**Radio-controlled helicopter that turns into a robot**

**Who and why**
- For children from 6, sold by an importer to toy chains. The chains relist each year, and broken toys coming back decide the listing.

**What it does**
- Drives on the floor as a gunship, and rises into a robot at one button press. It neither flies nor walks.
- The cockpit faces ahead in both forms. The robot spreads its winged arms and shows a head that the helicopter hides.
- The helicopter's rotor is spun by a finger.

**Targets**
- 100,000 a year
- Robot: at most 330 mm high and 400 to 520 mm across
- Helicopter: at most 550 mm long; rotor at least 320 mm across
- At most 1.1 kg with battery
- Change of form within 3 s, either way
- At least 0.6 m/s, up a 1 in 10 ramp, and turning on the spot
- 30 minutes of mixed play on a 4.8 V rechargeable pack, charged outside the toy

**Rough use**
- Children hold the body as it moves, force it by hand and knock the wings. It must survive and work again at the next press.
- Anything that a child can grip stays on under a 90 N pull.

**Environment and standards**
- Indoors, with dust and hair; no water
- EN 71-1, including gaps that close on fingers; battery reached only with a tool
- 2.4 GHz radio; the toy stops if the signal is lost

**Maker**
- A toy factory with moulding, tool-making, painting and assembly, and suppliers of turned, headed, stamped, cast and sprung metal parts, rubber, motors and electronics.

The designer's answer:

**Two forms, one cockpit**

The cockpit must face ahead in both forms. If the whole upper body turned on one hinge at the waist, the nose would point at the ceiling once the robot stood. So I carry the chest on two parallel bars, each 108 mm between pins: the thighs in front and the back deck behind. The chest stays level while the bars swing about 79 degrees. It travels 106 mm forward and 87 mm down. Folded, the deck is the roof and the thighs are the belly.

The base stays on the floor with battery, motors and board, so no power lead crosses a hinge. Only a thin pair for two nose lamps climbs the thighs.

**Arms that must not hit the floor**

Swinging the winged sides down about a fore-and-aft axis is the obvious fold. The shoulder sits about 94 mm up when folded. Even at the minimum 400 mm span, the tip is 168 mm from the shoulder, and a 70 degree swing drops it 158 mm. It would go through the floor.

Each side therefore hangs on two 57 mm links that turn about upright pins and keep it parallel. A 65 degree swing draws it about 40 mm inward and 47 mm back. An 18.7 mm rod from the deck works a small crank at the shoulder, so the arms need no motor. The head is tipped by a pin on the deck in the same way.

**Raising the body**

The folding parts weigh about 380 g. Chest and arms, 250 g at 106 mm, need 0.26 N m at the deck. With deck, thighs and friction I allow 0.5 N m. The load on the crank peaks about 33 degrees into the rise. There the link has 15.5 mm of leverage on the crank and 24.2 mm on the deck, and the deck leans 61 degrees. The crank then needs 0.5 × sin 61° / sin 79° × 15.5/24.2, or about 0.29 N m.

A size 130 motor at 1.7 mN m, through a worm and three 3:1 spur stages (22 × 27 = 594:1), gives 1.7 × 594 × 0.35 × 0.9³ = 0.26 N m, so it slows only slightly at that peak. At 7,300 rpm the crank covers its 141 degrees in 1.9 s. Spur gears alone would waste less, but would need a brake to hold the body. The worm holds it anywhere: its lead angle is 4.8 degrees, and 35% efficiency implies a friction angle of about 8.6.

The stalled motor could put 0.76 N m on the crank. A spring-loaded face clutch slips first, at an estimated 0.45 N m, or 0.55 when its grease is old. At 0.55 N m the output teeth carry 0.55/0.0144 = 38 N on a 6 mm face of module 0.8, about 26 MPa in the 12-tooth pinion.

Two switches report the ends. Two pegs stop the crank 3 degrees beyond them.

**A rotor that would strike the base**

The rotor reaches 187 mm from an axis 158 mm above the floor when the robot stands. A blade that pointed straight down would pass through the base and 29 mm below the floor. Friction alone would leave the blades anywhere. A four-lobed face cam, 3 mm high, and a light spring let the rotor rest only as an X. At 2 N the spring turns it home with 2 × 3/0.785 = 7.6 N mm before friction. It clicks as a finger spins it.

**Driving**

Turning on the spot rules out a steered axle. Two motors each drive one 52 mm wheel through 30:1, and a caster carries the front. Motor speed of 8,800 rpm gives 293 rpm at the wheel, or 0.80 m/s. At 1 mN m per motor each wheel gets 0.022 N m, and the pair pushes with 1.7 N. A 1.1 kg toy on the ramp needs 1.1 N plus rolling drag.

The half axles run in bores that lie in the joint of the gear case. The overhung wheel tries to prise that joint open, so a case screw stands between the two bearings of each axle, 9.3 mm behind it.

**Fingers and rough hands**

The lift's lever and link work under a hood with two 4.6 mm slots, too narrow for the 5 mm rod of EN 71-1. Between the deck's lugs, a beam stays more than 12 mm above the cover, so that gap never closes on a finger.

A knocked arm slips a claw between the shoulder's crank and lever, at an estimated 0.24 to 0.35 N m. Stops then let it click in again at the next change of form. The blades are flexible polypropylene.

**Materials and moulds**

At 100,000 a year nearly every shaped piece is injection moulded. Skins are ABS with 1.5 to 1.6 mm walls and about one degree of draft. Hollow bodies such as the tail, the helmet and the gear cases are split in halves so that they draw without loose cores. Wheel hubs, fists, rocket pods, side cylinders and pod inserts each serve both sides from one design.

Gears alternate between nylon and acetal, so that unlike plastics rub. The crank is glass-filled nylon. The body's main hinges turn on 3 mm steel pins. The half axles are upset from wire and hardened.

**Power and wiring**

Four AA nickel cells lie flat, 58 × 51.5 × 15 mm, behind a floor door with a captive screw. The pack unplugs in the hand for charging. Three stalled motors draw 3 × 1.5 = 4.5 A, so the supply has a resettable 5 A fuse and a 10 A connector. One board carries the radio, the controller and three motor bridges.

**Assembly and service**

Both gearboxes are closed on the bench and fitted into the chassis with shins, caster, switch, speaker and board. The tail is dropped in. The upper body is built separately and pinned to the cover. The lamp plug goes through the cover into its socket, six screws from below close the base, and one pin joins the lift to the deck. The arms follow, and the battery goes in last. The same six screws open the base again, once that link pin is out.

**Check against the brief**

- Robot height: met, about 295 mm over the blade tips, or 307 mm if the rotor rests 6 degrees off its X.
- Robot width: met, 467 mm.
- Helicopter length: met, about 481 mm including the rotor's sweep. Rotor: met, 374 mm.
- Mass: expected to be met. The working estimate is 850 g; a piece-by-piece tally comes nearer 975 g. To be weighed.
- Change of form: 1.9 s worked out, to be timed.
- Speed: 0.80 m/s worked out. The ramp has force in hand, but grip is to be tested. Turning on the spot: met by the layout.
- Thirty minutes: to be tested. It allows 1.4 A on average; the two wheel motors need about 0.6 A plus idling current.
- 90 N pull: to be tested on wings, blades, rockets, tail, wheels and head. Up or down at a wing tip it is missed: 90 N × 190 mm is 17 N m, or about 300 MPa where the shoulder lever narrows to a T, and acetal yields near 65. A downward pull also puts about 1,000 N on each of the wing's two screws, which tears them out of the ABS. The lever must become deeper or steel, its fork in the torso stronger, and the wing needs a spar into the arm.
- Battery behind a screw and charged outside the toy: met. Finger gaps: met at the lift and under the deck; the other closing gaps are to be probed. The rest of EN 71-1, such as edges and loudness, is to be tested.
- Signal loss: the controller stops all three motors. To be tested. The 2.4 GHz band and the handset with its one button aren't in the model yet.
- Cockpit ahead in both forms, head hidden when folded: met by the linkage. The bars keep the chest level, and the head tips 80 degrees into it, under the deck's panel.
- Knocked wings: to be tested against the estimated 0.24 to 0.35 N m.
- Dust and hair: to be tested; the axles run in plain greased bores without seals.
- 100,000 a year: the processes suit it; moulds and piece prices are not costed.
- Forced body: to be tested, and the weakest point. Near dead centre the link holds the body well but shields it badly. A 20 mm throw over 160 degrees would leave the folded link only 1.4 mm of leverage on the crank, and 0.55/0.0014 = 390 N before the clutch slips. The crank therefore has a throw of 20.5 mm and turns only 141 degrees. The link keeps 5.6 mm of leverage even at the folding stop, and a body pulled up slips the clutch at 0.55/0.0056 = 98 N in the link, plus friction. At the standing stop it has 3.5 mm, and so carries 157 N. A folded body pressed down drives the crank onto its stop, where the clutch can't help, so the pegs are 6 mm thick with a rib behind each. A press of 50 N on the chest puts 50 × 106/18 = 294 N in the link and 294 × 5.6/9.4 = 175 N on the peg. That is about 32 MPa at the peg's root, but 340 MPa in the crank shaft, which has little to spare for a harder press. At 90 N it would see 610 MPa and bend, and the peg 58 MPa, too much for damp nylon, so before release both must be thicker, or the base must get a stop for the folded body.

Other points stay open. Folding moves the centre of mass about 35 mm forward on a wheelbase as short as 148 mm, so standing and braking need a test. The worm wheel has straight teeth and touches the worm at a point, so its wear has to be worked out. The wing tips have about 4 mm of play. A rotor turned by force on the robot strikes the base or a pod edge-on, where its blade is stiffest; the blade must bend and spring back, which is to be tested.

design.py (build123d, millimetres) builds the pieces and their assembly, and ends with product, the parts list, where each made piece names the folder of its shop programs. Its other words: bodies: what moves as one, the first standing still; joins: how the copies of a body hold; joints: a tree, each at 0 in the pose drawn; stops: copies that meet at the end of a range; loops: pins that close a linkage; couples: gears, screws, belts and cables; followers: pushed along until they touch; rolls: how it runs on the floor; springs: their two ends; cables: drawn only; order: each copy with the way it comes from, and how far; show: about six seconds of the product at work; along: threaded on before the wire is fixed; yearly: how many are made in a year; spec: the ratings, loads, sizes and flows of such a product; drives: what moves each axis. Part 1 of 4:

FILE: design.py
"""Radio-controlled helicopter that rises into a robot. x runs rearward, y to its right, z up, from the floor under the axle."""

import math
from functools import cache
from itertools import combinations

from build123d import *


def both(points):
    """Points (x, y, ...) and their images across the centre plane, in order round an outline."""
    return [*points, *((p[0], -p[1], *p[2:]) for p in reversed(points) if p[1])]


def across(points):
    """The same for points (y, z, ...) of a front view."""
    return [*points, *((-p[0], *p[1:]) for p in reversed(points) if p[0])]


# Views that outlines are drawn in. Heights in them are z, the distance out to the left (-y), and x.
PLAN, SIDE, FRONT = Plane.XY, Plane.XZ, Plane.YZ
UP, DOWN, AHEAD, BEHIND, LEFT, RIGHT = (0, 0, 1), (0, 0, -1), (-1, 0, 0), (1, 0, 0), (0, -1, 0), (0, 1, 0)

# Mouldings
WALL, THIN = 1.6, 1.5
SEAM_W, SEAM_DEPTH = 0.8, 0.4  # the panel lines that are moulded into the skins
DRAFT, RIB_DRAFT = 1, 0.6  # upright walls lean by this

# Tapping screws 2.6 and 2.2: usual length, bosses, and the wells that sink their heads
SCREW_D, SCREW_L, PILOT, CLEAR, BOSS, WELL = 2.6, 8, 2, 2.9, 5.6, 5.6
LONG_SCREW_L, LONG_PILOT_DEPTH = 10, 9
STIFF_PILOT = 2.2  # in glass-filled nylon
SMALL_D, SMALL_L, SMALL_PILOT, SMALL_CLEAR, SMALL_BOSS, SMALL_WELL = 2.2, 6.5, 1.7, 2.5, 4.6, 4.8
PILOT_DEPTH, SMALL_PILOT_DEPTH = 7.5, 5.6

# Steel pins: tight in one piece, running in the other
# A knurl 0.15 over size holds each pin, axle and motor shaft in its plastic, but they are drawn plain
PIN, PIN_TIGHT, PIN_CLOSE, PIN_RUN, BORE_LAND = 3, 2.97, 3.1, 3.2, 7
GEAR_PIN, GEAR_PIN_TIGHT, GEAR_PIN_RUN, PINION_BORE = 2, 1.98, 2.1, 1.95
PINS = {"Head pin": (GEAR_PIN, 8), "Roller pin": (GEAR_PIN, 18), "Link pin": (PIN, 12), "Deck pin": (PIN, 12), "Arm pin": (PIN, 24), "Shoulder pin": (PIN, 35), "Knee pin": (PIN, 30), "Hip pin": (PIN, 52), "Chest pin": (PIN, 64)}

# The four-bar linkage, as (x, z): thighs and back deck are its parallel bars, the torso its coupler
KNEE, DECK_PIVOT, LIFT_BAR = (-112, 68), (-48, 100), 108
HIP, CHEST_PIVOT = (KNEE[0], KNEE[1] + LIFT_BAR), (DECK_PIVOT[0], DECK_PIVOT[1] + LIFT_BAR)
LEVER_PIN = (DECK_PIVOT[0] - 22, DECK_PIVOT[1] - 22)  # where the link takes the deck

# Base: a chassis tub and a cover, which meet at SEAM
FLOOR, SEAM, SKIRT_TOP = 7, 37, 47
BASE_FRONT, BASE_REAR, CHEEK_IN, CHEEK_OUT = -110, 92, 38.5, 46
BASE_FLANK = [(-64, 53), (-60, 55.5), (-30, 55.5), (-27, 52), (26, 51), (56, 34), (BASE_REAR, 29)]
BASE_RIM = [(BASE_FRONT, CHEEK_IN), (-130, CHEEK_IN, 3), (-130, CHEEK_OUT, 3), (-122, CHEEK_OUT), (-120, 53), *BASE_FLANK]
BASE_KEEL = [(-140, 50), (-140, FLOOR), (26, FLOOR), (54, SEAM - WALL), (100, SEAM - WALL), (100, 50)]
CHEEK = [(-131, SEAM), (-130.5, 73.5, 23), (-92, 73.5, 14), (-78, SEAM)]
WINDOW = [(-115, 41.5, 1), (-81, 41.5, 1), (-85, 65, 2), (-90, 65, 2)]
SILL = [(-120, 53, SEAM), (-119, 52, 43), (-91, 47.5, 68), (-76, 53, SEAM), (-78, 47.5, 68), (-58, 52.5, SEAM), (-44, 46, SEAM), (-52, 43, 68)]
STEP = [(-59, 45, SEAM), (-57, 42.5, 86), (-36, 42.5, 86), (-24, 41, SEAM), (-34, 45, SEAM), (-27, 30, 84)]
FLANK_AT, FLANK_TAPER, FLANK_LEAN = (30, 33, 61), 0.11, 0.04  # the flat side that carries a gold cylinder
SPINE_FLANK = [(-40, SEAM), (-40, 75), (91, SEAM), (90.3, 72)]
SPINE_TOP = [(-40, 27, 84), (20, 20, 82), (90, 15, 78)]
BRACKET = [(-57, 84), (-56.4, 112, 3), (-41, 112, 5), (-36.5, 84)]
BRACKET_IN, BRACKET_OUT = 38, 42.2
INNER_BRACKET, INNER_BRACKET_IN, DECK_LUG_IN = [(-56.5, 84.5), (-53, 104.6, 4.5), (-43.6, 104.6, 4), (-43.4, 96), (-37, 84.5)], 29.7, 33  # each deck pin is held on both sides of its lug
LEVER_HOOD, LEVER_SLOT = (-80, 14.5, 31.3), (-77, -25, 4.6)  # the lift's lever and link work under a hood, whose two slots take no finger (EN 71-1)
COVER_WELLS, COVER_REAR_SCREWS = both([(-66, 44.2), (20, 40)]), both([(83, 18)])
SILL_BAND, SIDE_SEAMS, SPINE_SEAMS = (-119, -66, 24), (-98, -45), (-8, 20, 48, 72)
CYLINDER_PEGS, CYLINDER_PEG = (-32, 20), 3.4

# Battery bay for a flat pack of four AA (IEC HR6) cells, and its door
PACK = (51.5, 58, 15)
BAY, PACK_END, BAY_RIBS = (-106, -53, -36, 36), -31.6, (-86, -72)
DOOR_TOP = FLOOR + WALL
BAY_ROOF = DOOR_TOP + PACK[2] + 0.4
DOOR_HOOKS, DOOR_SCREW, DOOR_NECK, DOOR_SLIDE = (-95, -77), (-80, 42), 1.8, 2.6
LEAD_D, LEAD_GRIP = 1.6, (-69, 31, 28.5)
LEAD_FORK, LEAD_SLOT = (4, 6.4), 1.4  # its slot narrows to 1.3 where it squeezes the wires, one above the other
CONNECTOR, CONNECTOR_AT, LEAD_HOLE = (31, 7.8, 10.4), (-77.5, 31.3), (-65, -54, 26.8, 35.2)  # a mini Tamiya pair lies beside the pack; its socket passes the hole in the roof

# Board, power switch and speaker
BOARD_AT, BOARD_SIZE, BOARD_T = (-84, 0, 34), (44, 62), 1.6
BOARD_HOLES = [(-18, -20), (18, 20), (-18, 20), (18, -20)]
BOARD_LEAD, LEAD_PITCH, LEAD_DRILL, SOCKET_H = (1, 27.6), 4.8, 1.6, 7
BOARD_PLUGS = {"power": (-10, 27), "lamps": (-18.6, 9.5), "ends": (-18.6, -0.5), "left": (18, -8), "lift": (18, 0), "right": (18, 9), "speaker": (10, 27)}
SWITCH_AT, SWITCH_PITCH, SWITCH_THROW = (-104, 44.5, 16), 15, 2
SPEAKER_AT, SPEAKER_D = (69, 0), 28

# Shins, and the caster between them
SHIN_TOP = 59.5
SHIN_SCREWS, SHIN_TAB, SHIN_TAB_LOW, SHIN_TAB_TOP = both([(-104.4, 34.7)]), (31.5, 37.9), SEAM - 3.2, SEAM - 0.2  # two tabs reach over the chassis' wall
CASTER_AT, CASTER_TRAIL, CASTER_LOW, CASTER_HIGH = (-158, 0), 10, 20, 30
CASTER_ARM = [(BASE_FRONT + 1, 17), (-137, 17), (-165, 4.5, 4)]
ROLLER_D, ROLLER_W, CASTER_STEM, CASTER_COLLAR = 16, 11, 5.2, (7, 0.8)

# Tail
TAIL = [(92.3, 0, 37.2), (92.5, 12, 37.6), (92.8, 21, 47), (92.8, 21, 68), (92.6, 13, 77), (92.3, 0, 77.5),
        (135, 0, 37), (135, 9, 37.4), (135, 17, 47), (135, 17, 70), (135, 11, 77), (135, 0, 77.4),
        (204, 0, 44), (203.7, 6, 44.4), (203.4, 11, 49), (203.4, 11, 63), (203.7, 7, 66.5), (204, 0, 67)]
TAIL_NECK, TAIL_NECK_TOP = 8, 62
TAIL_RIB, TAIL_RIB_LOW = (84.5, 86.7, 7, 18), 42  # two ribs of the cover wedge the tail's flange against the rear wall
TAIL_SCREWS = [(104, 52), (152, 62), (180, 58)]
FIN = [(133, 70), (150, 129, 2), (175, 127, 2), (178, 92), (186, 62)]
FIN_TONGUE = (146, 186, 1.2)
PLANE_Z, PLANE_SPAN, PLANE_TONGUE = 65, 62, (118, 140)
END_PLATE, END_PLATE_SEAMS = [(114, 83, 2), (117, 39, 1.5), (163, 56, 6), (175, 81, 4)], (123, 137)

# Wheels
WHEEL_D, WHEEL_W, WHEEL_IN, HUB_FACE, HUB_SEAT, TREADS = 52, 17, 54, 42, 39, 30
TYRE_POCKETS = 15
AXLE_Z, AXLE_IN, AXLE_L = WHEEL_D / 2, 28.2, 39
AXLE_COLLAR = (5, 44.9, 45.8)  # across, from and to

# Gears: pinions are shifted out and wheels in
SHIFT, BACKLASH = 0.3, 0.15
DRIVE_MODULE, DRIVE_STAGES = 0.5, [(10, 30), (12, 36), (12, 40)]  # 30 : 1, from the motor to the axle
DRIVE_CENTRES = [-sum(a + b for a, b in DRIVE_STAGES[k:]) * DRIVE_MODULE / 2 for k in range(4)]
DRIVE_CASE, DRIVE_DEPTH, GEAR_ROOM = (-47, 14, -49, 49), 12.5, (31.2, 46)
DRIVE_LOW, MOTOR_FACE, GEAR_PIN_IN = AXLE_Z - DRIVE_DEPTH, 29.2, 28
MOTOR_D, MOTOR_FLATS, MOTOR_NOSE = 20.1, 15.1, 6.15  # standard size 130 (FA-130)
MOTOR_CAN, MOTOR_L, MOTOR_SHAFT = 25, 27.3, (-28.6, 9.4)  # from its front face: the can, the rear boss, and both ends of the 38 mm shaft
MOTOR_TAB = (9.5, 2.5, 23.5)  # a solder tab's tip: off the axis both ways, and behind the front face
AXLE_SCREW = (9.3, 35)  # it holds the case shut between the two bearings of a half axle
DRIVE_SCREWS, DRIVE_FEET, DRIVE_RESTS = both([AXLE_SCREW, (-42.3, 43)]), both([(-14, 12)]), both([(-40, 30), (6, 30)])

# Lift gearbox: a worm and three spur stages, 594 : 1
CRANK_AT, CRANK_THROW, CRANK_SWEEP, HEX = (25, 60), 20.5, 141, 4  # the folded link stays clear of dead centre, so that a body pulled up slips the clutch
WORM_MODULE, WORM_D, WORM_L, WORM_WHEEL = 0.5, 6, 11, 22
LIFT_STAGES = [(0.5, 12, 36), (0.6, 12, 36), (0.8, 12, 36)]
LIFT_CENTRES = [(CRANK_AT[0] - sum(m * (a + b) / 2 for m, a, b in LIFT_STAGES[k:]), CRANK_AT[1]) for k in range(4)]
WORM_Z, LIFT_MOTOR_FACE = CRANK_AT[1] - (WORM_WHEEL * WORM_MODULE + WORM_D) / 2, -29
LIFT_CASE = [(-60, 39.5, 3), (43, 39.5, 6), (43, 78, 13), (6, 78, 10), (-28.5, 74.8, 3), (-33, 63.5), (-60, 63.5, 3)]
LIFT_LEFT, LIFT_RIGHT, LIFT_FOOT = 13, 15, 42
LIFT_SCREWS = [(-8, 44.5), (38, 44.5), (-23, 69.5)]
LIFT_FRONT_FEET, LIFT_REAR_FEET = [(-22, -17.5), (-22, 19.5)], both([(47.5, 6)])
CLUTCH_TEETH, CLUTCH_FACE, CLUTCH_COLLAR = 6, -1.5, 11.5
CLUTCH_RING, CLUTCH_RISE, CLUTCH_RAMP, CLUTCH_LAND = (3.4, 5.8), 0.9, 16, 10  # radii, height, and the degrees that a ramp and a crest take: ramps of 35 degrees
# The spring gives 27 N seated and 32 N on the crests. Greased (friction 0.1) the clutch slips at 0.45 N m on the crank, and at 0.55 when the grease is old (0.15).
SPRING_WIRE, SPRING_D, SPRING_COILS, SPRING_FREE, SPRING_SEAT = 0.8, 6.4, 4, 12, 4
COLLAR_D, COLLAR_END = SPRING_D + 0.2, LIFT_RIGHT - WALL - 0.2
LINK_Y, LINK_T, LINK_EYE, LEVER_T = 21.4, 3, 4.6, 3.2
LEVER_WEBS = [LINK_Y + LINK_T / 2 + way * (LINK_EYE + LEVER_T + 0.5) / 2 for way in (-1, 1)]
CRANK_SHAFT, CROSS_PIN, CROSS_PIN_AT = (-20.5, 21), (1.5, 8), 18.2  # a spring pin keeps the crank and the cam on the shaft
CRANK_PIN = (CRANK_AT[0] - CRANK_THROW, CRANK_AT[1])
LINK_L = math.dist(CRANK_PIN, LEVER_PIN)
CRANK_W, CRANK_STOP, CRANK_STOP_AT, CRANK_OVERRUN = 9, 6, 12, 3  # two pegs stop the crank so many degrees past its ends
CAM_BASE, CAM_LOBE, CAM_NOSE, END_SWITCH_ANGLES = 5.3, 7.5, 1.5, (180, 180 + CRANK_SWEEP)
SWITCH_FACE, SWITCH_ASIDE, SWITCH_BODY = 10.4, -6.5, (6.5, 12.8, 5.8)  # an end switch lies beside its lever's roller
SWITCH_HINGE, SWITCH_SWING, SWITCH_ROLLER = (SWITCH_FACE + 1, SWITCH_ASIDE - 5), 9.5, 2.4
SWITCH_HOLES = [(SWITCH_FACE + 5, SWITCH_ASIDE + y) for y in (-3.25, 3.25)]
SWITCH_CLAMP = (SWITCH_FACE + SWITCH_BODY[0] / 2, 2.9)

# Thighs
THIGH = [(-96, 14.4, 60), (-96, 37, 60), (-112, 14.74, 60.3), (-115, 14.8, 61.5), (-112, 36.6, 60.3), (-117.5, 19, 62.6), (-117.5, 34, 62.6), (-120, 21, 68), (-120, 32, 68),
         (-122, 20, 92), (-122, 31, 92), (-120, 19, 114), (-120, 30, 114), (-115, 14.8, 118), (-115, 36, 117), (-96, 14.4, 121), (-96, 37, 121)]
THIGH_SEAMS = [((22, z), (34, z + 7)) for z in (70, 80)] + [((22, 78), (28, 74.5))]
LEG_BAR = (19.5, 23.5)  # the bars that run on up to the hip
LAMP_CABLE_HOLE, LAMP_PLUG_WAY = (-98.5, 18.5), (6.5, 8)  # the lamp lead's JST PH plug, 4.5 by 5.8, passes it

# Back deck and rotor
DECK_RIM = -44.8
DECK = [(DECK_RIM, 36, 94), (DECK_RIM, 47, 226), (-36, 35, 94.4), (-35, 46, 225), (-32, 26, 97), (-30, 32, 224)]
DECK_FLOOR, DECK_FLOOR_T = STEP[1][2] + 12.6, 2.6  # a beam between the deck's lugs, more than a finger's 12 above the cover (EN 71-1)
GUSSET_T, GUSSET_TOP = 2, 170  # two ribs carry the lift's lever on up the inside of the deck
DECK_SHOULDER = [(-56, 57.5, 218), (-56, 50.5, 241), (-30, 56, 218.6), (-32, 49.5, 240), (-27, 46, 220), (-28, 42, 237)]
PANEL_HALF, PANEL_TOP = 17.5, 271
ROTOR_Z, MAST_END, ROTOR_R, ROTOR_ANGLE, BLADES, BLADE_W = 158, -1, 187, 45, 4, 15
BLADE_SEAT, BLADE_ROOT, BLADE_SCREW, BLADE_PEG = 9, 3.6, 16, 26  # the hub, behind the deck
ROTOR_PIN, ROTOR_PIN_HEAD = (24, 5.5, 1.4), 14  # length and head, and how far from the mast the head stands
# A greased face cam with four sharp lobes parks the rotor as an X, the only way that it clears base and pods as the deck rises
PARK_RING, PARK_RISE, PARK_SEAT = (2.8, 5.4), 3, 5.5
PARK_WIRE, PARK_SPRING_D, PARK_COILS, PARK_FREE = 0.4, 4.4, 8, 12.5  # 2 N seated, 3.6 N on the lobes: 4 N mm or more turn the hub home

# Torso, chest and waist
TORSO_WALL = (24, 26.8)
BELLY_RIM = [(-150, 200), (-150, 156.8), (-128, 156.8), (-90, 179.1), (-88, 163.5), (-50, 163.5), (-50, 200)]
BELLY = [(-146, 19.5, 196.5), (-128.5, 39.5, 196.5), (-59.8, 51, 196.5), (-144.5, 18.5, 156.8), (-127.5, 38, 156.8), (-130, 17, 150), (-118, 31, 150), (-100, 40, 153), (-60.5, 42, 157)]
COWL = [(-146, 19, 157), (-128, 39, 157), (-59, 54, 197.5), (-144.6, 10, 176), (-129.3, 27, 177), (-79, 37, 213.6), (-59.4, 44, 216), (-59.2, 52, 206)]
COWL_TOP = [(-160, 140), (-160, 171.5), (-129, 171.5), (-88, 195), (-78, 213.2), (-40, 213.2), (-40, 140)]
HOOD = [(-106, 22, 211.5), (-77, 33, 215), (-60, 33, 215), (-108, 24, 178), (-77, 36, 178), (-59.5, 36, 178)]
CANOPY_FRONT = [(-141.6, 11.5, 169), (-141.5, 11.5, 172.6), (-125, 28, 169), (-133.5, 18, 191), (-108, 22, 197), (-98, 37, 169)]
CANOPY_REAR = [(-123, 21, 187), (-106.5, 24, 210), (-76, 35, 213), (-74, 44, 187), (-112, 32, 187), (-123.5, 21.3, 169), (-112.3, 32.4, 169), (-73.6, 44.4, 169)]
CANOPY_FRAMES = ([((-140, 12.8), (-133.5, 18)), ((-133.5, 18), (-133.5, -0.5)), ((-133.5, 18), (-126.2, 26.6))],
                 [((-121, 21.4), (-106.5, 24)), ((-106.5, 24), (-97, 35.5)), ((-122, 22), (-113, 31))])  # the glazing bars of its two tiers
HATCH_FRONT, HATCH_HALF = -103.3, 19
HATCH = both([(-50, HATCH_HALF), (HATCH_FRONT + 7, HATCH_HALF), (HATCH_FRONT, HATCH_HALF - 5)])
HIP_GUARD = [(-107.5, 25, 154), (-107.5, 37, 154), (-93, 25, 154), (-93, 38.5, 154), (-106, 26.5, 123), (-106, 36, 123), (-95, 26.5, 123), (-95, 37, 123)]
HIP_PLATES = [(0.45, 131), (0, 138)]  # they overlap like scales: how far each stands back, and its lower edge
CHEST_SCREWS = [(at, z) for z, spots in ((160, [(-134, 14)]), (172, [(-89.8, 33)])) for at in both(spots)]
CANOPY_SCREW, LAMPS, LAMP_X = (-133, 0), across([(9, 163)]), -143
WAIST_TAB, WAIST_SCREWS, ORNAMENT_Z, WAIST_FRONT = -118, across([(10, 143)]), 139, -126  # tab and screws

# Head
HEAD_PIVOT, HEAD_PIN, TRUNNION, HEAD_WAY = (-56, 211), (-68, 204.5), 3.4, 15.5
HEAD_SLOT = math.degrees(math.atan2(HEAD_PIVOT[1] - HEAD_PIN[1], HEAD_PIVOT[0] - HEAD_PIN[0]))  # the head slides in on this slope, by HEAD_WAY
HEAD_SCREW, FACE_BACK, FACE_PEG = (-71, 230), -78, 238  # screw and peg
HELMET = [(FACE_BACK, 0, 243), (FACE_BACK + 0.2, 7, 241), (FACE_BACK + 0.3, 11, 233), (FACE_BACK + 0.3, 12, 221.4), (FACE_BACK, 0, 221),
          (-69, 0, 244), (-69, 7, 241.5), (-68, 11.5, 233), (-68, 14, 221.4), (-63, 0, 238), (-63.5, 7, 236), (-60, 0, 221), (-61, 8, 221.3)]
CREST = [(1.3, 250), (2, 248), (2.2, 238), (4, 238), (5.5, 247), (8.5, 247.5), (7.8, 237), (9, 233), (13, 238), (18, 239.5), (18.5, 235), (13, 229), (6, 228)]  # fine relief

# Shoulders, as (x, distance out): a lever and a guide link swing about z; a rod from the deck works the lever
SHOULDER, GUIDE_PIVOT, ARM_LINK, ARM_ANGLE = (-66, 32), (-80, 38), 57, 8
GUIDE_Z, LEVER_Z, ARM_LINK_T, ELBOW_TOP = 165.5, 169.5, 3.5, 185
FORK_LOW, LEVER_TOP, FORK_HIGH, FORK_T = 164.4, 180, 191.2, 3.2  # the lever fills a fork of the torso
SHOULDER_HUB, SLEEVE, CRANK_HUB, LEVER_RIB = 8.2, 5.6, 8.8, 3.6  # the crank turns on the lever's sleeve
HEELS, HEEL_W = [(10.5, -114), (8.5, 39)], 3.5  # length and angle of the lever's stops, which meet the torso 2 degrees past spread and 3 past folded
RIDGE_Z, CLAW_AT, CLAW_DEPTH, FINGER = LEVER_TOP - 0.2, 31, 3, (6.4, 2.6)  # the detent that lets a trapped arm yield; its flanks lie at 45 degrees
SHOULDER_CRANK, SHOULDER_CRANK_ANGLE, BALL_Z = 9.7, -33, 198
DECK_BALL, BALL_D, BALL_RISE = (CHEST_PIVOT[0] - 5, 38.5, CHEST_PIVOT[1] - 6.5), 4.4, 3.6
ROD_T, ROD_EYE, ROD_LIP = 3, 7.2, 1.2
ARM_SWING = (ARM_LINK * math.sin(math.radians(ARM_ANGLE)), ARM_LINK * math.cos(math.radians(ARM_ANGLE)))
ELBOW, GUIDE_END = [(x + ARM_SWING[0], out + ARM_SWING[1]) for x, out in (SHOULDER, GUIDE_PIVOT)]
LEVER_BALL = (SHOULDER[0] + SHOULDER_CRANK * math.sin(math.radians(SHOULDER_CRANK_ANGLE)), SHOULDER[1] + SHOULDER_CRANK * math.cos(math.radians(SHOULDER_CRANK_ANGLE)), BALL_Z)
ROD_L = math.dist(LEVER_BALL, DECK_BALL)

# Arms: the fuselage sides with pod, wing, rockets and fist
ARM_RIM, ARM_FACE = 101, 108
ARM_PANEL = [(-87, 216, 4), (-87, 194, 6), (-120, 177, 3), (-124, 159, 3), (-66, 151), (-14, 160), (24, 170, 8), (31, 205, 12), (29, 216, 4)]
ARM_ROLL = [(ARM_RIM, 0), (104.5, 0.2), (107, 2.6), (ARM_FACE, 5.5)]  # how its edge rolls over: out, and how far in
ARM_SEAMS = [((-100, 164), (-100, 183)), ((-70, 179), (-70, 210)), ((-114, 170), (-81, 170))]
ARM_NOTCH = [(-110, 150), (-103, 162, 1), (-99, 150)]
SPONSON = [(-96, 153, 2), (-52, 145, 10), (-18, 143, 6), (-12, 177, 6), (-70, 177, 10)]
SPONSON_ROLL = [(ARM_RIM, 0), (108.5, 1.5), (113, 4.5), (115, 9)]
POD = [(-62, 191, 232, 133), (-52, 190, 234, 135), (-2, 190, 235, 135), (8, 190.5, 233, 134), (19, 192, 228, 131)]  # x, bottom, top, out
POD_FRONT, POD_JETS, POD_JET_OUT, POD_SCREWS = (-61, -53), (202, 219.5), 120, [(-26, 206), (6, 206)]
POD_MOUTHS = [[(-131, 194, 8), (-110.5, 193, 2), (-110.5, 210, 2), (-131, 210, 2)], [(-131, 211.6, 2), (-110.5, 211.6, 2), (-110.5, 229.5, 2), (-131, 226.5, 8)]]
INSERT_AT, POD_SEAMS = (-26, 211), (-44, -12, 3)
WING = [(ARM_FACE, -57, 2, 178, 189.8), (133, -56, 0, 181, 189.8), (224, -39, -6, 155.5, 160.5)]  # out, leading and trailing edge, bottom, top
WINGLET_PANELS = [[(-28, 225.5), (-20, 225.5), (-16, 229.5), (-21.5, 229.5)], [(-17, 225.5), (-8, 225.5), (-6.5, 229.5), (-13, 229.5)]]
WING_SEAMS, FLAP_SEAM = [(-53.5, -11, 142), (-48, -12, 172), (-44.6, -13, 190), (-41.4, -13, 207)], [(-10, -136), (-9, -136), (-12, -218), (-13, -218)]
WING_SCREWS, WING_TONGUE, FENCE_OUT = [(-47, 184), (-13, 183)], (-40, -20, 182.5, 185.5), 156  # screws and tongue
ROCKETS_AT, PYLON = (-22, FENCE_OUT, 158.5), (-16, 8, 20)
FIST_AT, FIST_SCREW, FIST_PEG = (-68, 197), 9, -9  # screw and peg


# Features that all the mouldings are built from


def contour(corners, inset=0.0):
    """A closed outline through corners (u, v) or (u, v, radius), drawn inset further in."""
    points = [Vector(c[0], c[1]) for c in corners]
    sense = math.copysign(1, sum(a.cross(b).Z for a, b in zip(points, points[1:] + points[:1])))
    bends = []
    for k, corner in enumerate(corners):
        before, after = (points[k] - points[k - 1]).normalized(), (points[(k + 1) % len(points)] - points[k]).normalized()
        inward = Vector(-before.Y - after.Y, before.X + after.X) * (sense / (1 + before.dot(after)))
        tip, turn = points[k] + inward * inset, math.atan2(before.cross(after).Z, before.dot(after))
        if len(corner) == 2:
            bends.append([tip])
            continue
        radius = max(corner[2] - math.copysign(1, turn) * sense * inset, 0.2)
        reach, bulge = radius * math.tan(abs(turn) / 2), radius * (1 / math.cos(turn / 2) - 1)
        bends.append([tip - before * reach, tip + (after - before).normalized() * bulge, tip + after * reach])
    edges = []
    for bend, following in zip(bends, bends[1:] + bends[:1]):
        if len(bend) == 3:
            edges.append(Edge.make_three_point_arc(*bend))
        edges.append(Edge.make_line(bend[-1], following[0]))
    return Wire(edges)


def lofted(view, sections, inset=0.0):
    """A solid through sections (height, corners) or (height, corners, inset)."""
    wires = [view.offset(s[0]).location * contour(s[1], inset + sum(s[2:])) for s in sections]
    return Solid.make_loft(wires, ruled=True)


def taper(length, draft=DRAFT):
    return abs(length) * math.tan(math.radians(draft))


def prism(view, corners, start, end, draft=DRAFT, inset=0.0):
    """An outline extruded from start to end, narrowing by its draft."""
    return lofted(view, [(start, corners), (end, corners, taper(end - start, draft))], inset)


def peg(view, at, d, start, end, draft=RIB_DRAFT):
    """A round post or hole, d across at start."""
    base = Plane(view.from_local_coords((*at, start)), x_dir=view.x_dir, z_dir=view.z_dir * math.copysign(1, end - start))
    if draft:
        return Solid.make_cone(d / 2, d / 2 - taper(end - start, draft), abs(end - start), base)
    return Solid.make_cylinder(d / 2, abs(end - start), base)


def bore(view, at, d, start, end):
    return peg(view, at, d, start, end, 0)


def post(view, at, d, root, top):
    """A boss that is d across at its top and grows toward its root."""
    return peg(view, at, d + 2 * taper(top - root, RIB_DRAFT), root, top)


def pilot(view, at, d, mouth, bottom):
    """A blind hole with a lead-in."""
    step = math.copysign(0.3, bottom - mouth)
    return peg(view, at, d + 0.6, mouth, mouth + step, 45) + peg(view, at, d, mouth + step, bottom)


def dot(a, b):
    return a[0] * b[0] + a[1] * b[1] + a[2] * b[2]


def cross(a, b):
    return a[1] * b[2] - a[2] * b[1], a[2] * b[0] - a[0] * b[2], a[0] * b[1] - a[1] * b[0]


def minus(a, b):
    return a[0] - b[0], a[1] - b[1], a[2] - b[2]


def faceted(corners, wall=0.0, open_to=(), reach=1.0):
    """The convex body with flat facets between corners (x, y, z). With wall: the room inside it, which runs out by reach through the facets that look along open_to."""
    facets, points, faces = [], [], []
    for a, b, c in combinations(corners, 3):
        normal = cross(minus(b, a), minus(c, a))
        if (size := math.hypot(*normal)) > 1e-6:
            for n in ([v / size for v in normal], [-v / size for v in normal]):
                if all(dot(n, minus(p, a)) < 1e-7 for p in corners) and all(dot(n, m) < 1 - 1e-12 for m, _ in facets):
                    is_open = any(dot(n, way) > 0.99 * math.hypot(*way) for way in open_to)
                    facets.append((n, dot(n, a) + (reach if is_open else -wall)))
    for (n, d), (m, e), (k, f) in combinations(facets, 3):
        if abs(volume := dot(n, cross(m, k))) > 1e-9:
            p = [(d * u + e * v + f * w) / volume for u, v, w in zip(cross(m, k), cross(k, n), cross(n, m))]
            if all(dot(q, p) < g + 1e-8 for q, g in facets) and all(math.dist(p, q) > 1e-6 for q in points):
                points.append(p)
    for n, d in facets:
        if len(rim := [p for p in points if abs(dot(n, p) - d) < 1e-7]) > 2:
            mid = [sum(v) / len(rim) for v in zip(*rim)]
            first = minus(rim[0], mid)
            rim.sort(key=lambda p: math.atan2(dot(n, cross(first, minus(p, mid))), dot(first, minus(p, mid))))
            faces.append(Face(Wire.make_polygon(rim)))
    return Solid(Shell(faces))


def rect(u0, u1, v0, v1, *radius):
    return [(u0, v0, *radius), (u1, v0, *radius), (u1, v1, *radius), (u0, v1, *radius)]


def block(x0, x1, y0, y1, z0, z1):
    return Solid.make_box(x1 - x0, y1 - y0, z1 - z0, Plane((x0, y0, z0)))


def bar(a, b, width):
    """The outline of a round-ended bar between the centres a and b."""
    along = (Vector(b) - Vector(a)).normalized() * (width / 2)
    across = Vector(-along.Y, along.X)
    corners = [Vector(a) - along - across, Vector(b) + along - across, Vector(b) + along + across, Vector(a) - along + across]
    return [(c.X, c.Y, width / 2 - 0.05) for c in corners]


def pair(*solids):
    return [*solids, *(s.mirror(Plane.XZ) for s in solids)]


def left(points):
    """Points (x, distance out to the left, z) in the product's frame."""
    return [(x, -out, z) for x, out, z in points]


def union(solids):
    return solids[0] + solids[1:]


def web(y0, y1, profile, root, tip):
    """A plate between y0 and y1 with a side-view profile, which thins along x from root to tip."""
    return prism(FRONT, rect(y0, y1, 0, 300), root, tip, RIB_DRAFT) & prism(SIDE, profile, -80, 80, 0)


def polar(radius, angle, centre=(0, 0)):
    return centre[0] + radius * math.cos(math.radians(angle)), centre[1] + radius * math.sin(math.radians(angle))


def face_teeth(count, ring, profile, base):
    """Teeth round z between the radii of ring, from base to a profile of (degrees, z). Their flanks are ruled by radial lines, so that they bear over their whole width."""
    sections = [Wire.make_polygon([(*polar(r, angle), z) for r, z in ((ring[0], base), (ring[1], base), (ring[1], top), (ring[0], top))]) for angle, top in profile]
    tooth = Solid.make_loft(sections, ruled=True)
    return [Rot(0, 0, 360 * k / count) * tooth for k in range(count)]


def strokes(lines, width=SEAM_W):
    """The outlines of lines (a, b)."""
    return [bar(a, b, width) for a, b in lines]


def seams(view, outlines, start, end, floor):
    """Grooves and sunk panels: what lies within the outlines, outside the body floor."""
    return [prism(view, outline, start, end, 0) - floor for outline in outlines]


def beads(view, outlines, start, end, crest, draft=0):
    """Ribs on a skin: what lies within the outlines, inside the body crest."""
    return [prism(view, outline, start, end, draft) & crest for outline in outlines]


def cut(solids):
    add(solids, mode=Mode.SUBTRACT)


# Base


def flank(x, z):
    return x, FLANK_AT[1] - FLANK_TAPER * (x - FLANK_AT[0]) - FLANK_LEAN * (z - FLANK_AT[2]), z


def flank_plane(side):
    """The cover's flat side, with z outward; side is -1 on the left."""
    return Plane((FLANK_AT[0], side * FLANK_AT[1], FLANK_AT[2]), x_dir=(1, -side * FLANK_TAPER, 0), z_dir=(FLANK_TAPER, side, FLANK_LEAN))


def tub(inset):
    return prism(PLAN, both(BASE_RIM), SEAM + bool(inset), FLOOR, inset=inset) & prism(SIDE, BASE_KEEL, -60, 60, 0, inset)


def make_chassis():
    x0, x1, y0, y1 = BAY
    board_posts = [(BOARD_AT[0] + x, BOARD_AT[1] + y) for x, y in BOARD_HOLES]
    switch_posts = [(SWITCH_AT[0] + way * SWITCH_PITCH / 2, SWITCH_AT[1]) for way in (-1, 1)]
    with BuildPart() as chassis:
        add(tub(0))
        # Panel seams down the sides, and the band under the windows
        cut(pair(*seams(SIDE, [rect(x, x + SEAM_W, 0, SEAM - 0.5) for x in SIDE_SEAMS], 50, 60, tub(SEAM_DEPTH))))
        add(pair(prism(PLAN, rect(*SILL_BAND[:2], 51.8, 53.6), SEAM, SILL_BAND[2])))
        cut(tub(WALL))
        # Caster arm, and the notches for it, the axles and the shins' tabs
        cut([prism(PLAN, rect(-112, -106, -17.5, 17.5), SEAM + 1, CASTER_HIGH),
             *pair(prism(PLAN, rect(-2.3, 2.3, 45, 60), SEAM + 1, AXLE_Z - 2.3), prism(PLAN, rect(-112, -106, *SHIN_TAB), SEAM + 1, SHIN_TAB_LOW - 0.2, inset=-0.2))])
        add(prism(PLAN, both(CASTER_ARM), CASTER_HIGH, CASTER_LOW))
        cut([prism(PLAN, both([(-110.8, 14.5), (-136.5, 14.5), (-153.4, 7)]), CASTER_HIGH, CASTER_LOW + WALL),
             post(PLAN, CASTER_AT, CASTER_STEM + 0.2, CASTER_LOW, CASTER_HIGH)])
        # Battery bay, with slots for the door's hooks, a hole for the board's lead, and ribs for the pack and its connector
        add([prism(PLAN, rect(x0 - 2.5, x1 + WALL, y0 - WALL, y1 + WALL), FLOOR + 1, BAY_ROOF + THIN),
             prism(PLAN, rect(x0 - 2.5, x1 + 3, y0 - 3, y1 + 2.5 + DOOR_SLIDE), FLOOR + 1, DOOR_TOP + WALL),
             prism(PLAN, rect(DOOR_SCREW[0] - 6.5, DOOR_SCREW[0] + 6.5, y1 + 1, 52), FLOOR + 1, DOOR_TOP + 4),
             post(PLAN, DOOR_SCREW, SMALL_BOSS, DOOR_TOP + 3, DOOR_TOP + 9)])
        cut([prism(PLAN, rect(*BAY), FLOOR, BAY_ROOF),
             prism(PLAN, rect(DOOR_SCREW[0] - 4.6, DOOR_SCREW[0] + 4.6, y1 - 1, DOOR_SCREW[1] + 4.4 + DOOR_SLIDE), FLOOR, DOOR_TOP + 2.2),
             pilot(PLAN, DOOR_SCREW, SMALL_PILOT, DOOR_TOP + 2.2, DOOR_TOP + 2.2 + SMALL_PILOT_DEPTH),
             *[prism(PLAN, rect(x - 4.6, x + 4.6, y0 - 4, y0 + 2), BAY_ROOF + 3, DOOR_TOP + WALL) for x in DOOR_HOOKS],
             prism(PLAN, rect(*LEAD_HOLE, 1), BAY_ROOF + 3, BAY_ROOF - 1)])
        add([prism(PLAN, rect(x - 0.8, x + 0.8, *span), BAY_ROOF + 1, low, RIB_DRAFT)
             for x in BAY_RIBS for span, low in (((y0 - 1, PACK_END - 0.4), DOOR_TOP + 4.5), ((PACK_END + PACK[1] - 0.4, y1 + 1), DOOR_TOP + CONNECTOR[2] + 0.2))])
        # Posts and the speaker's ring
        add([*[post(PLAN, at, WELL + 2 * THIN, FLOOR + 1, SEAM) for at in COVER_WELLS],
             *[post(PLAN, at, WELL + 2 * THIN, FLOOR + 1, DRIVE_LOW) for at in DRIVE_FEET],
             *[post(PLAN, at, 4, FLOOR + 1, DRIVE_LOW) for at in DRIVE_RESTS],
             *[post(PLAN, at, BOSS, FLOOR, LIFT_FOOT) & prism(SIDE, BASE_KEEL, -60, 60, 0, 1) for at in LIFT_REAR_FEET],
             *[post(PLAN, at, SMALL_BOSS, BAY_ROOF + 1, BOARD_AT[2]) for at in board_posts],
             *[post(PLAN, at, BOSS, BAY_ROOF + 1, SHIN_TAB_LOW) for at in SHIN_SCREWS],
             *[post(PLAN, at, SMALL_BOSS, FLOOR + 1, SWITCH_AT[2]) for at in switch_posts],
             post(PLAN, SPEAKER_AT, SPEAKER_D + 3, SEAM - 1, SEAM + 3)])
        # A fork on the roof grips the board's lead
        (long, wide), top = LEAD_FORK, BOARD_AT[2] - 1.5
        slot = rect(-long, long, -LEAD_SLOT / 2, LEAD_SLOT / 2)
        with Locations(LEAD_GRIP[:2]):
            add(prism(PLAN, rect(-long / 2, long / 2, -wide / 2, wide / 2), BAY_ROOF + 1, top, RIB_DRAFT))
            cut([prism(PLAN, slot, top, LEAD_GRIP[2] - LEAD_D - 0.2, RIB_DRAFT), prism(PLAN, slot, top, top - 0.8, 45, -0.6)])
        cut([*[post(PLAN, at, WELL, FLOOR, SEAM - 1 - WALL) for at in COVER_WELLS],
             *[bore(PLAN, at, BOSS + 0.3, SEAM - 1, SEAM) for at in COVER_WELLS],
             *[post(PLAN, at, WELL, FLOOR, DRIVE_LOW - WALL) for at in DRIVE_FEET],
             *[pilot(PLAN, at, PILOT, LIFT_FOOT, LIFT_FOOT - PILOT_DEPTH) for at in LIFT_REAR_FEET],
             *[pilot(PLAN, at, SMALL_PILOT, BOARD_AT[2], BOARD_AT[2] - 6) for at in board_posts],
             *[pilot(PLAN, at, SMALL_PILOT, SWITCH_AT[2], SWITCH_AT[2] - 7) for at in switch_posts],
             *[pilot(PLAN, at, PILOT, SHIN_TAB_LOW, SHIN_TAB_LOW - PILOT_DEPTH) for at in SHIN_SCREWS],
             bore(PLAN, SPEAKER_AT, SPEAKER_D + 0.2, SEAM, SEAM + 3)])
        # The door's rebate, screw holes, the switch's slot and the sound slots
        cut([prism(PLAN, rect(x0 - 1.2, x1 + 1.2, y0 - 1.2, y1 + 1.2 + DOOR_SLIDE), FLOOR, DOOR_TOP),
             *[bore(PLAN, at, CLEAR, FLOOR, SEAM) for at in COVER_WELLS + COVER_REAR_SCREWS + DRIVE_FEET],
             prism(PLAN, rect(SWITCH_AT[0] - 4.8, SWITCH_AT[0] + 4.8, SWITCH_AT[1] - 3, SWITCH_AT[1] + 4, 1), FLOOR, FLOOR + 3),
             *[prism(PLAN, bar((SPEAKER_AT[0] + x, -half), (SPEAKER_AT[0] + x, half), 1.8), SEAM - WALL, SEAM) for x, half in ((-8, 6), (-4, 9), (0, 10), (4, 9), (8, 6))]])
    return chassis.part


def shin_holes(reach=SEAM + 1):
    return [bore(PLAN, at, CLEAR, SHIN_TAB_LOW - 0.05, reach) for at in SHIN_SCREWS]


def make_battery_door():
    """Two hooks reach over the floor. The screw at the other edge cuts its way through the door's tight hole and then stays in it by its neck."""
    x0, x1, y0, y1 = BAY
    with BuildPart() as door:
        add(prism(PLAN, rect(x0 - 1, x1 + 1, y0 - 1, y1 + 1, 1), FLOOR, DOOR_TOP))
        add(prism(PLAN, rect(DOOR_SCREW[0] - 4.2, DOOR_SCREW[0] + 4.2, y1 + 0.5, DOOR_SCREW[1] + 4, 1), FLOOR, DOOR_TOP + 2.2))
        add([prism(PLAN, rect(x - 4, x + 4, y0 + 0.1, y0 + 1.9), FLOOR + 1, DOOR_TOP + 3.8) for x in DOOR_HOOKS])
        add([block(x - 3.8, x + 3.8, y0 - 2.1, y0 + 1, DOOR_TOP + WALL + 0.1, DOOR_TOP + 3.7) for x in DOOR_HOOKS])
        cut([*[block(x - 4.2, x + 4.2, y0 - 3, y0 + 0.3, FLOOR, DOOR_TOP + WALL + 0.1) for x in DOOR_HOOKS],
             bore(PLAN, DOOR_SCREW, SMALL_WELL, FLOOR, FLOOR + 2.4), bore(PLAN, DOOR_SCREW, SMALL_D - 0.3, FLOOR, DOOR_TOP + 3),
             *[block(DOOR_SCREW[0] - 8, DOOR_SCREW[0] + 8, y, y + 1.2, FLOOR, FLOOR + 0.5) for y in (22, 25, 28)]])
    return door.part


def spine(inset):
    return faceted(both([*(flank(*p) for p in SPINE_FLANK), *SPINE_TOP]), inset, [DOWN] * bool(inset))


def cover_skin(inset):
    rim = SEAM - bool(inset)
    skirt = both([(-72, 50), *BASE_FLANK])
    cheek = [(x, z - 5 * bool(inset) * (z == SEAM), *r) for x, z, *r in CHEEK]
    sill = faceted(both(SILL), inset, [DOWN] * bool(inset))
    sill -= prism(PLAN, rect(-130, BASE_FRONT + 1, -CHEEK_IN - 1.5, CHEEK_IN + 1.5), 80, 30, inset=-inset)
    sill -= prism(PLAN, rect(-130, -92, -CHEEK_IN - 1, CHEEK_IN + 1), 80, 57 - inset, inset=-inset)
    if inset:
        sill -= pair(prism(PLAN, rect(-125, -79, CHEEK_OUT - inset - 0.5, 60), 80, WINDOW[0][1] - inset))
    return union([
        lofted(PLAN, [(rim, skirt), (SKIRT_TOP - 2 - inset / 2, skirt, 0.3), (SKIRT_TOP - inset, skirt, 2.3 - inset * 0.4)], inset),
        sill,
        faceted(both(STEP), inset, [DOWN] * bool(inset)),
        prism(PLAN, rect(LEVER_HOOD[0], -50, *LEVER_HOOD[1:]), 60, STEP[1][2] - inset, RIB_DRAFT, inset - 0.25),
        spine(inset),
        *pair(prism(SIDE, cheek, -60, 0, 0, inset) & prism(PLAN, rect(-140, -70, CHEEK_IN, CHEEK_OUT), rim, 80, inset=inset)),
    ])


def make_base_cover():
    bosses = [(at, SEAM - 1) for at in COVER_WELLS] + [(at, SEAM) for at in COVER_REAR_SCREWS]
    with BuildPart() as cover:
        add(cover_skin(0))
        # Panel seams over the spine
        cut(seams(PLAN, [rect(x, x + SEAM_W, -40, 40) for x in SPINE_SEAMS], 76.5, 90, spine(SEAM_DEPTH)))
        # Brackets for the deck, and the ridges on the spine
        add(pair(prism(SIDE, BRACKET, -60, 0, 0) & prism(PLAN, rect(-70, -30, BRACKET_IN, BRACKET_OUT), 84, 113, RIB_DRAFT),
                 prism(SIDE, INNER_BRACKET, -60, 0, 0) & prism(PLAN, rect(-70, -30, INNER_BRACKET_IN, DECK_LUG_IN), 84, 113, RIB_DRAFT),
                 faceted([(-22, 25, 78), (-22, 33, 76), (16, 21, 78), (16, 29, 75), (-20, 27, 85), (-20, 31, 83), (10, 24, 83), (10, 27.5, 81)])))
        ribs = pair(prism(PLAN, rect(-58, -30, LEVER_HOOD[2] - 1.3, LEVER_HOOD[2] + 0.5), 86, 74, RIB_DRAFT))
        lead_in = [(80, TAIL_RIB_LOW), (TAIL_RIB[1] - 0.9, TAIL_RIB_LOW), (90, TAIL_RIB_LOW + 15), (90, 90), (80, 90)]
        ribs += pair(prism(PLAN, rect(*TAIL_RIB), 80, TAIL_RIB_LOW, RIB_DRAFT) & prism(SIDE, lead_in, -30, 30, 0))
        cut(cover_skin(WALL) - [*ribs, *[post(PLAN, at, BOSS, 90, foot) for at, foot in bosses]])
        add([post(PLAN, at, BOSS, SEAM, SEAM - 1) for at in COVER_WELLS])
        cut([pilot(PLAN, at, PILOT, foot, foot + PILOT_DEPTH) for at, foot in bosses])
        cut(windows())
        # The lever's slots, the tail's notch, the lamp cable's way, and the holes for pins and pegs
        cut([*[prism(PLAN, rect(*LEVER_SLOT[:2], y - LEVER_SLOT[2] / 2, y + LEVER_SLOT[2] / 2), 87, 78, RIB_DRAFT) for y in LEVER_WEBS],
             prism(PLAN, rect(87, 95, -TAIL_NECK - 0.6, TAIL_NECK + 0.6), SEAM - 1, TAIL_NECK_TOP + 0.2),
             Pos(*LAMP_CABLE_HOLE) * prism(PLAN, rect(*[way * size / 2 for size in LAMP_PLUG_WAY for way in (-1, 1)], 1), 53, 60),
             *cover_holes()])
    return cover.part


def windows():
    """Each lies in a shallow frame."""
    frame = prism(SIDE, WINDOW, 75, CHEEK_OUT + 0.4, inset=-2.2) - faceted(both(SILL), SEAM_DEPTH)
    return pair(prism(SIDE, WINDOW, 75, CHEEK_OUT + 0.2, inset=-0.4) + frame)


def cover_holes(reach=50):
    """For the knee and deck pins and the side cylinders' pegs, and through the hood for the punch and anvil that press the link's pin."""
    spots = [flank_plane(-1).from_local_coords((x, 0, -WALL / 2)) for x in CYLINDER_PEGS]
    pegs = [bore(SIDE, (at.X, at.Z), CYLINDER_PEG + 0.4, -at.Y - WALL, reach) for at in spots]
    return [*pair(bore(SIDE, KNEE, PIN_TIGHT, 37, reach), bore(SIDE, DECK_PIVOT, PIN_TIGHT, INNER_BRACKET_IN - 0.5, reach), *pegs), bore(SIDE, LEVER_PIN, PIN + 0.4, 1 - LEVER_HOOD[1], -reach)]


def make_side_cylinder():
    """A barrel, a ring and a faceted nozzle, lying on z = 0. It serves both sides."""
    barrel = [(-51, 0), (-51, 8), (-49.5, 12), (-46, 13.5), (7, 13.5), (7.5, 13), (8, 13.5), (13, 13.5), (14, 14.5), (27, 14.5), (28, 12), (36, 12), (36, 0)]
    hollow = [(-49, 0), (-49, 7.5), (-48, 10.4), (-45.6, 11.5), (26, 11.5), (27, 10), (36, 10), (36, 0)]
    nozzle = both([(30, 13, 0), (31, 7, 9), (47, 13, 0), (45, 7, 9.5), (59, 3.5, 0), (56, 2.5, 4.5)])
    sunk = 5
    with BuildPart() as cylinder:
        with BuildSketch(Plane.XY.offset(-sunk)):
            Polygon(*barrel, align=None)
        revolve(axis=Axis((0, 0, -sunk), BEHIND))
        split(bisect_by=Plane.XY)
        add(faceted(nozzle))
        with BuildSketch(Plane.XY.offset(-sunk)):
            Polygon(*hollow, align=None)
        revolve(axis=Axis((0, 0, -sunk), BEHIND), mode=Mode.SUBTRACT)
        cut([faceted(nozzle, WALL, [DOWN]), peg(PLAN, (-42, 0), 9, 9.5, 7.6, 50)])
        cut(seams(PLAN, strokes([((-36, y), (4, y)) for y in (-8, 8)]), 0, 12, bore(FRONT, (0, -sunk), 27 - 2 * SEAM_DEPTH, -50, 10)))
        add([post(PLAN, (x, 0), CYLINDER_PEG, 7.2, -WALL) for x in CYLINDER_PEGS])
    return cylinder.part


def make_shins():
    """Both lower legs with knees and feet, and the grille between them."""
    back = BASE_FRONT
    plate = both([(back, 38, FLOOR + 1), (back, 38, SHIN_TOP), (-115, 37.5, FLOOR + 1.5), (-115, 37.5, SHIN_TOP - 0.5)])

    def limb(x, low, high, spread):
        waist = x + 5
        return [(back, 19.5 - spread / 2, low), (back, 37.8, low), (back, 19.5 - spread / 2, high), (back, 37.8, high),
                (waist, 20 - spread / 2, low + 0.3), (waist, 37.4, low + 0.3), (waist, 20 - spread / 2, high - 0.3), (waist, 37.4, high - 0.3),
                (x, 24 - spread, low + 1), (x, 33 + spread, low + 1), (x + spread, 24 - spread, high - 1.5), (x + spread, 33 + spread, high - 1.5)]

    toe = [(back, 21, FLOOR), (back, 37, FLOOR), (back, 22, 23), (back, 36, 23), (-134, 22, FLOOR + 0.4), (-134, 36.5, FLOOR + 0.4),
           (-135, 25, 21), (-135, 34, 21), (-155, 26, FLOOR + 0.8), (-155, 34, FLOOR + 0.8), (-154, 27.5, 12), (-154, 32.5, 12)]
    bodies = [limb(-127, FLOOR + 1.4, 44, 0), limb(-131.5, 37.5, 50, 2), limb(-127.5, 46, SHIN_TOP - 0.2, 1), toe]
    with BuildPart() as shins:
        add([faceted(plate), *pair(*map(faceted, bodies))])
        # The grille, three ribs under it, and a ridge along each toe
        add([prism(FRONT, rect(-13, 13, 40, 52), -114, -116.5, 10), *[prism(FRONT, bar((y, 33), (y, 37), 3.4), -114, -119, 5) for y in (-5, 0, 5)],
             *pair(*beads(FRONT, [rect(28.4, 31.6, 9, 20.5)], -130, -160, Pos(-1.5, 0, 0) * faceted(toe), RIB_DRAFT))])
        cut([faceted(plate, THIN, [BEHIND]), *pair(*[faceted(b, THIN, [BEHIND]) for b in bodies])])
        # Each tab grows from a shelf across the leg
        root, screw = -127, SHIN_SCREWS[0][0]
        shelf = prism(FRONT, rect(15, 40, SHIN_TAB_LOW, SHIN_TAB_TOP), root, screw + 3.2, RIB_DRAFT, -taper(screw - root, RIB_DRAFT))
        add(pair(shelf & faceted(bodies[0], 0.7, [BEHIND], 0), shelf & prism(FRONT, rect(*SHIN_TAB, 0, SHIN_TOP), back - 0.5, screw + 4, RIB_DRAFT)))
        cut([*shin_holes(),
             prism(FRONT, rect(-17.6, 17.6, 0, CASTER_HIGH + 0.5), -117, back + 1),
             *[bore(FRONT, (y, z), 2, -117, -115.6) for y in range(-10, 11, 4) for z in (43.5, 48.5)],
             *pair(prism(FRONT, rect(26, 31, 40.5, 46), -132, -129.9), *[prism(FRONT, line, -128, -127 + SEAM_DEPTH, 0) for line in strokes([((y, 24), (y, 33)) for y in (26.3, 30.7)])])])
    return shins.part


def make_caster_fork():
    """A hood over the roller; its stem stands on the origin's vertical. Only the small greased collar bears on the arm."""
    hood = rect(-CASTER_TRAIL - 11, 5.5, -9.6, 9.6, 8)
    top = CASTER_LOW - CASTER_COLLAR[1]
    with BuildPart() as fork:
        add(lofted(PLAN, [(4, hood), (top - 2, hood, 0.3), (top, hood, 1.5)]))
        cut(prism(PLAN, hood, 3, top - 2.4, inset=THIN))
        add([post(PLAN, (0, 0), CASTER_COLLAR[0], top - 1, CASTER_LOW - 0.03), post(PLAN, (0, 0), CASTER_STEM, top - 1, CASTER_HIGH + 0.2)])
        cut([pilot(PLAN, (0, 0), PILOT, CASTER_HIGH + 0.2, CASTER_HIGH - PILOT_DEPTH), peg(PLAN, (0, 0), 2.6, top - 2.5, CASTER_LOW + 1), *fork_holes()])
    return fork.part


def fork_holes(reach=12):
    return pair(bore(SIDE, (-CASTER_TRAIL, ROLLER_D / 2), GEAR_PIN_TIGHT, 7, reach))

def make_roller():
    r, half = ROLLER_D / 2, ROLLER_W / 2
    with BuildPart() as roller:
        with BuildSketch(Plane.XZ):
            Polygon((1.1, 0), (r, 0), (r - 0.1, half - 2.5), (r - 1.2, half - 0.4), (r - 2.4, half - 0.4), (r - 2.6, 1), (2.9, 1), (2.7, half + 2), (1.2, half + 2), align=None)
            mirror(about=Plane.XZ)
        revolve(axis=Axis.Z)
    return roller.part


@cache
def tail_half():
    """The left half before its bosses: a shell with a neck, whose flange is a wedge between the cover's rear wall and its ribs."""
    flange = [(86.2, SEAM + 0.1), (89.35, SEAM + 0.1), (88.8, TAIL_NECK_TOP + 3), (86.5, TAIL_NECK_TOP + 3)]
    with BuildPart() as half:
        add(faceted(left(TAIL)))
        add([prism(SIDE, rect(87, 95, SEAM + 0.1, TAIL_NECK_TOP), 0, TAIL_NECK), prism(SIDE, flange, 0, TAIL_NECK + 3.5)])
        cut([faceted(left(TAIL), THIN, [RIGHT]), prism(SIDE, rect(88.2, 97, SEAM + 2.6, TAIL_NECK_TOP - WALL), -1, TAIL_NECK - WALL),
             prism(SIDE, rect(FIN_TONGUE[0] - 0.2, FIN_TONGUE[1] + 0.2, 62, 80), -1, FIN_TONGUE[2] + 0.05),
             prism(SIDE, rect(PLANE_TONGUE[0] - 0.2, PLANE_TONGUE[1] + 0.2, PLANE_Z - 1.3, PLANE_Z + 1.3), 22, 10, 0)])
    return half.part


def tail_seat(at):
    """How far off the centre plane a tail boss ends: those at the fin clamp its tongue."""
    return FIN_TONGUE[2] * (at[0] > FIN_TONGUE[0])


def make_tail_left():
    with BuildPart() as tail:
        add(tail_half())
        add([post(SIDE, at, BOSS, 22, tail_seat(at)) & faceted(left(TAIL), 1, [RIGHT]) for at in TAIL_SCREWS])
        cut([pilot(SIDE, at, PILOT, tail_seat(at), tail_seat(at) + LONG_PILOT_DEPTH) for at in TAIL_SCREWS])
    return tail.part


def make_tail_right():
    with BuildPart() as tail:
        add(tail_half())
        add([post(SIDE, at, WELL + 2.8, 22, tail_seat(at)) & faceted(left(TAIL), 1, [RIGHT]) for at in TAIL_SCREWS])
        cut([post(SIDE, at, WELL, 23, tail_seat(at) + WALL) + bore(SIDE, at, CLEAR, 0, 5) for at in TAIL_SCREWS])
        mirror(about=Plane.XZ, mode=Mode.REPLACE)
    return tail.part


def make_fin():
    x0, x1, half = FIN_TONGUE
    with BuildPart() as fin:
        add(lofted(SIDE, [(-1.6, FIN, 1.3), (0, FIN), (1.6, FIN, 1.3)]))
        cut(prism(SIDE, [(x, z) for x, out, z in TAIL if not out and z > 60] + [(204, 40), (92, 40)], -3, 3, 0))
        add(prism(SIDE, [(x0, 57), (x0, 78), (x1 - 4, 71), (x1, 68), (x1, 53)], -half, half, 0))
        cut([bore(SIDE, at, CLEAR, -3, 3) for at in TAIL_SCREWS[1:]])
        cut(pair(*[prism(SIDE, [(x, 80), (x + 1, 80), (x + 1 + lean, 124), (x + lean, 124)], 1.3, 3, 0) for x, lean in ((146, 9), (171, -1))]))
    return fin.part


@cache
def make_tail_plane_left():
    def chord(x0, x1):
        upper = [(x0, 0.55), (x0 + 3, 1.5), (x1 - 8, 1.5), (x1, 0.55)]
        return [(x, PLANE_Z + half) for x, half in both(upper)]

    lens = [(-PLANE_SPAN + way * half, z) for way, rows in ((1, ((0.8, 38), (1.3, PLANE_Z), (0.9, 84))), (-1, ((0.9, 84), (1.3, PLANE_Z), (0.8, 38)))) for half, z in rows]
    with BuildPart() as plane:
        add(lofted(SIDE, [(12, chord(110, 150)), (PLANE_SPAN, chord(119, 148))]))
        cut(faceted(both(TAIL)))
        add(block(*PLANE_TONGUE, -21, -11, PLANE_Z - 1.2, PLANE_Z + 1.2))
        add(prism(SIDE, END_PLATE, 50, 70, 0) & prism(FRONT, lens, 100, 190, 0))
        cut([block(x, x + 1, -70, -PLANE_SPAN, 38, 84) - Pos(0, 0.3, 0) * prism(FRONT, lens, 100, 190, 0) for x in END_PLATE_SEAMS])
    return plane.part


def make_tail_plane_right():
    return mirror(make_tail_plane_left(), about=Plane.XZ)


# Wheels and their gears. Round pieces stand on z; those of the drive have z = 0 on the centre plane


def gear(module, teeth, z0, z1, is_pinion, shift=SHIFT):
    """Involute teeth of 20 degrees. A pinion has a tooth on x, a wheel a gap."""
    shift = shift if is_pinion else -shift
    pitch, pressure = module * teeth / 2, math.radians(20)
    base, tip, root = pitch * math.cos(pressure), pitch + module * (1 + shift), pitch - module * (1.25 - shift)
    thick = module * (math.pi / 2 + 2 * shift * math.tan(pressure) - BACKLASH / 2)

    def half(r):
        roll = math.acos(min(base / r, 1))
        return math.degrees(thick / (2 * pitch) + math.tan(pressure) - pressure - math.tan(roll) + roll)

    start = max(base, root)
    radii, edges = (start, (start + tip) / 2, tip), []
    for k in range(teeth):
        mid = 360 / teeth * (k + 0.5 * (not is_pinion))
        rise, fall = [polar(r, mid - half(r)) for r in radii], [polar(r, mid + half(r)) for r in reversed(radii)]
        feet = polar(root, mid - half(root)), polar(root, mid + half(root)), polar(root, mid + 360 / teeth - half(root))
        edges += [Edge.make_three_point_arc(*rise), Edge.make_line(rise[-1], fall[0]), Edge.make_three_point_arc(*fall), Edge.make_line(*feet[1:])]
        if base > root:
            edges += [Edge.make_line(feet[0], rise[0]), Edge.make_line(fall[-1], feet[1])]
    return Solid.extrude(Pos(0, 0, z0) * Face(Wire(edges)), (0, 0, z1 - z0))


def hub(d, start, end):
    return post(PLAN, (0, 0), d, start, end)


def running_bore(d, z0, z1, middle=None):
    """A straight land, which keeps the piece from rocking, between two drafted ends."""
    middle = (z0 + z1) / 2 if middle is None else middle
    low, high = max(middle - BORE_LAND / 2, z0), min(middle + BORE_LAND / 2, z1)
    return [bore(PLAN, (0, 0), d, low, high), *[hub(d, end, land) for end, land in ((z0, low), (z1, high)) if end != land]]


def recess(inner, outer, face, floor):
    return hub(outer, face, floor) - hub(inner, floor, face)


def hexagon(af, z0, z1):
    return prism(PLAN, [polar(af / math.sqrt(3), 60 * k) for k in range(6)], z0, z1, 0)


def make_wheel_hub():
    holes = 10
    with BuildPart() as wheel:
        with BuildSketch(Plane.XZ):
            Polygon((PIN / 2 + 0.4, -0.5), (3, -0.5), (3.3, 13.5), (12, 13.5), (HUB_SEAT / 2 - 2, 14.6), (HUB_SEAT / 2 - 1.8, 0.5), (HUB_SEAT / 2, 0.5),
                    (HUB_SEAT / 2 + 0.15, 15.2), (HUB_FACE / 2, 15.2), (HUB_FACE / 2 - 0.05, WHEEL_W), (18.5, WHEEL_W), (12, 15.4), (4.6, 15.4), (4, WHEEL_W),
                    (2, WHEEL_W), (1.8, 15.6), (0, 15.6), (0, 13.2), (PIN_TIGHT / 2, 13.2), (PIN_TIGHT / 2, 5.8), (PIN / 2 + 0.05, 5.5), (PIN / 2 + 0.12, 0), align=None)
        revolve(axis=Axis.Z)
        with PolarLocations(15.3, holes):
            with Locations((0, 0, 15)):
                Cylinder(1.1, 5, mode=Mode.SUBTRACT)
        with PolarLocations(7.5, holes // 2):
            with Locations((0, 0, 15.4)):
                Cylinder(1, 1.4, mode=Mode.SUBTRACT)
    return wheel.part


def make_tyre():
    """Stretched by 2.5% over the rim, and cored from its inner side."""
    r, mid, bore_r = WHEEL_D / 2, WHEEL_W / 2, HUB_SEAT / 2 - 0.5
    with BuildPart() as tyre:
        with BuildSketch(Plane.XZ) as section:
            Polygon((bore_r, 0), (r - 0.3, 0), (r, mid), (r - 0.3, WHEEL_W), (HUB_FACE / 2 + 0.1, WHEEL_W), (HUB_FACE / 2 + 0.1, 15.2), (bore_r + 0.15, 15.2), align=None)
            fillet(section.vertices().group_by(Axis.X)[-2], 3)
        revolve(axis=Axis.Z)
        for stagger, z in ((0, 2.5), (180 / TREADS, WHEEL_W - 2.5)):
            with PolarLocations(r, TREADS, stagger):
                with Locations((0, 0, z)):
                    Box(2.4, 1.4, 9, mode=Mode.SUBTRACT)
        cut([Rot(0, 0, 360 * k / TYRE_POCKETS) * prism(PLAN, rect(bore_r + 1.4, r - 3.4, -3.6, 3.6, 0.8), 0, WHEEL_W - 4) for k in range(TYRE_POCKETS)])
    return tyre.part


def rod(d, length):
    """A pin from z = 0, with chamfered ends."""
    with BuildPart() as pin:
        Cylinder(d / 2, length, align=(Align.CENTER, Align.CENTER, Align.MIN))
        chamfer(pin.edges().filter_by(GeomType.CIRCLE), d / 10)
    return pin.part
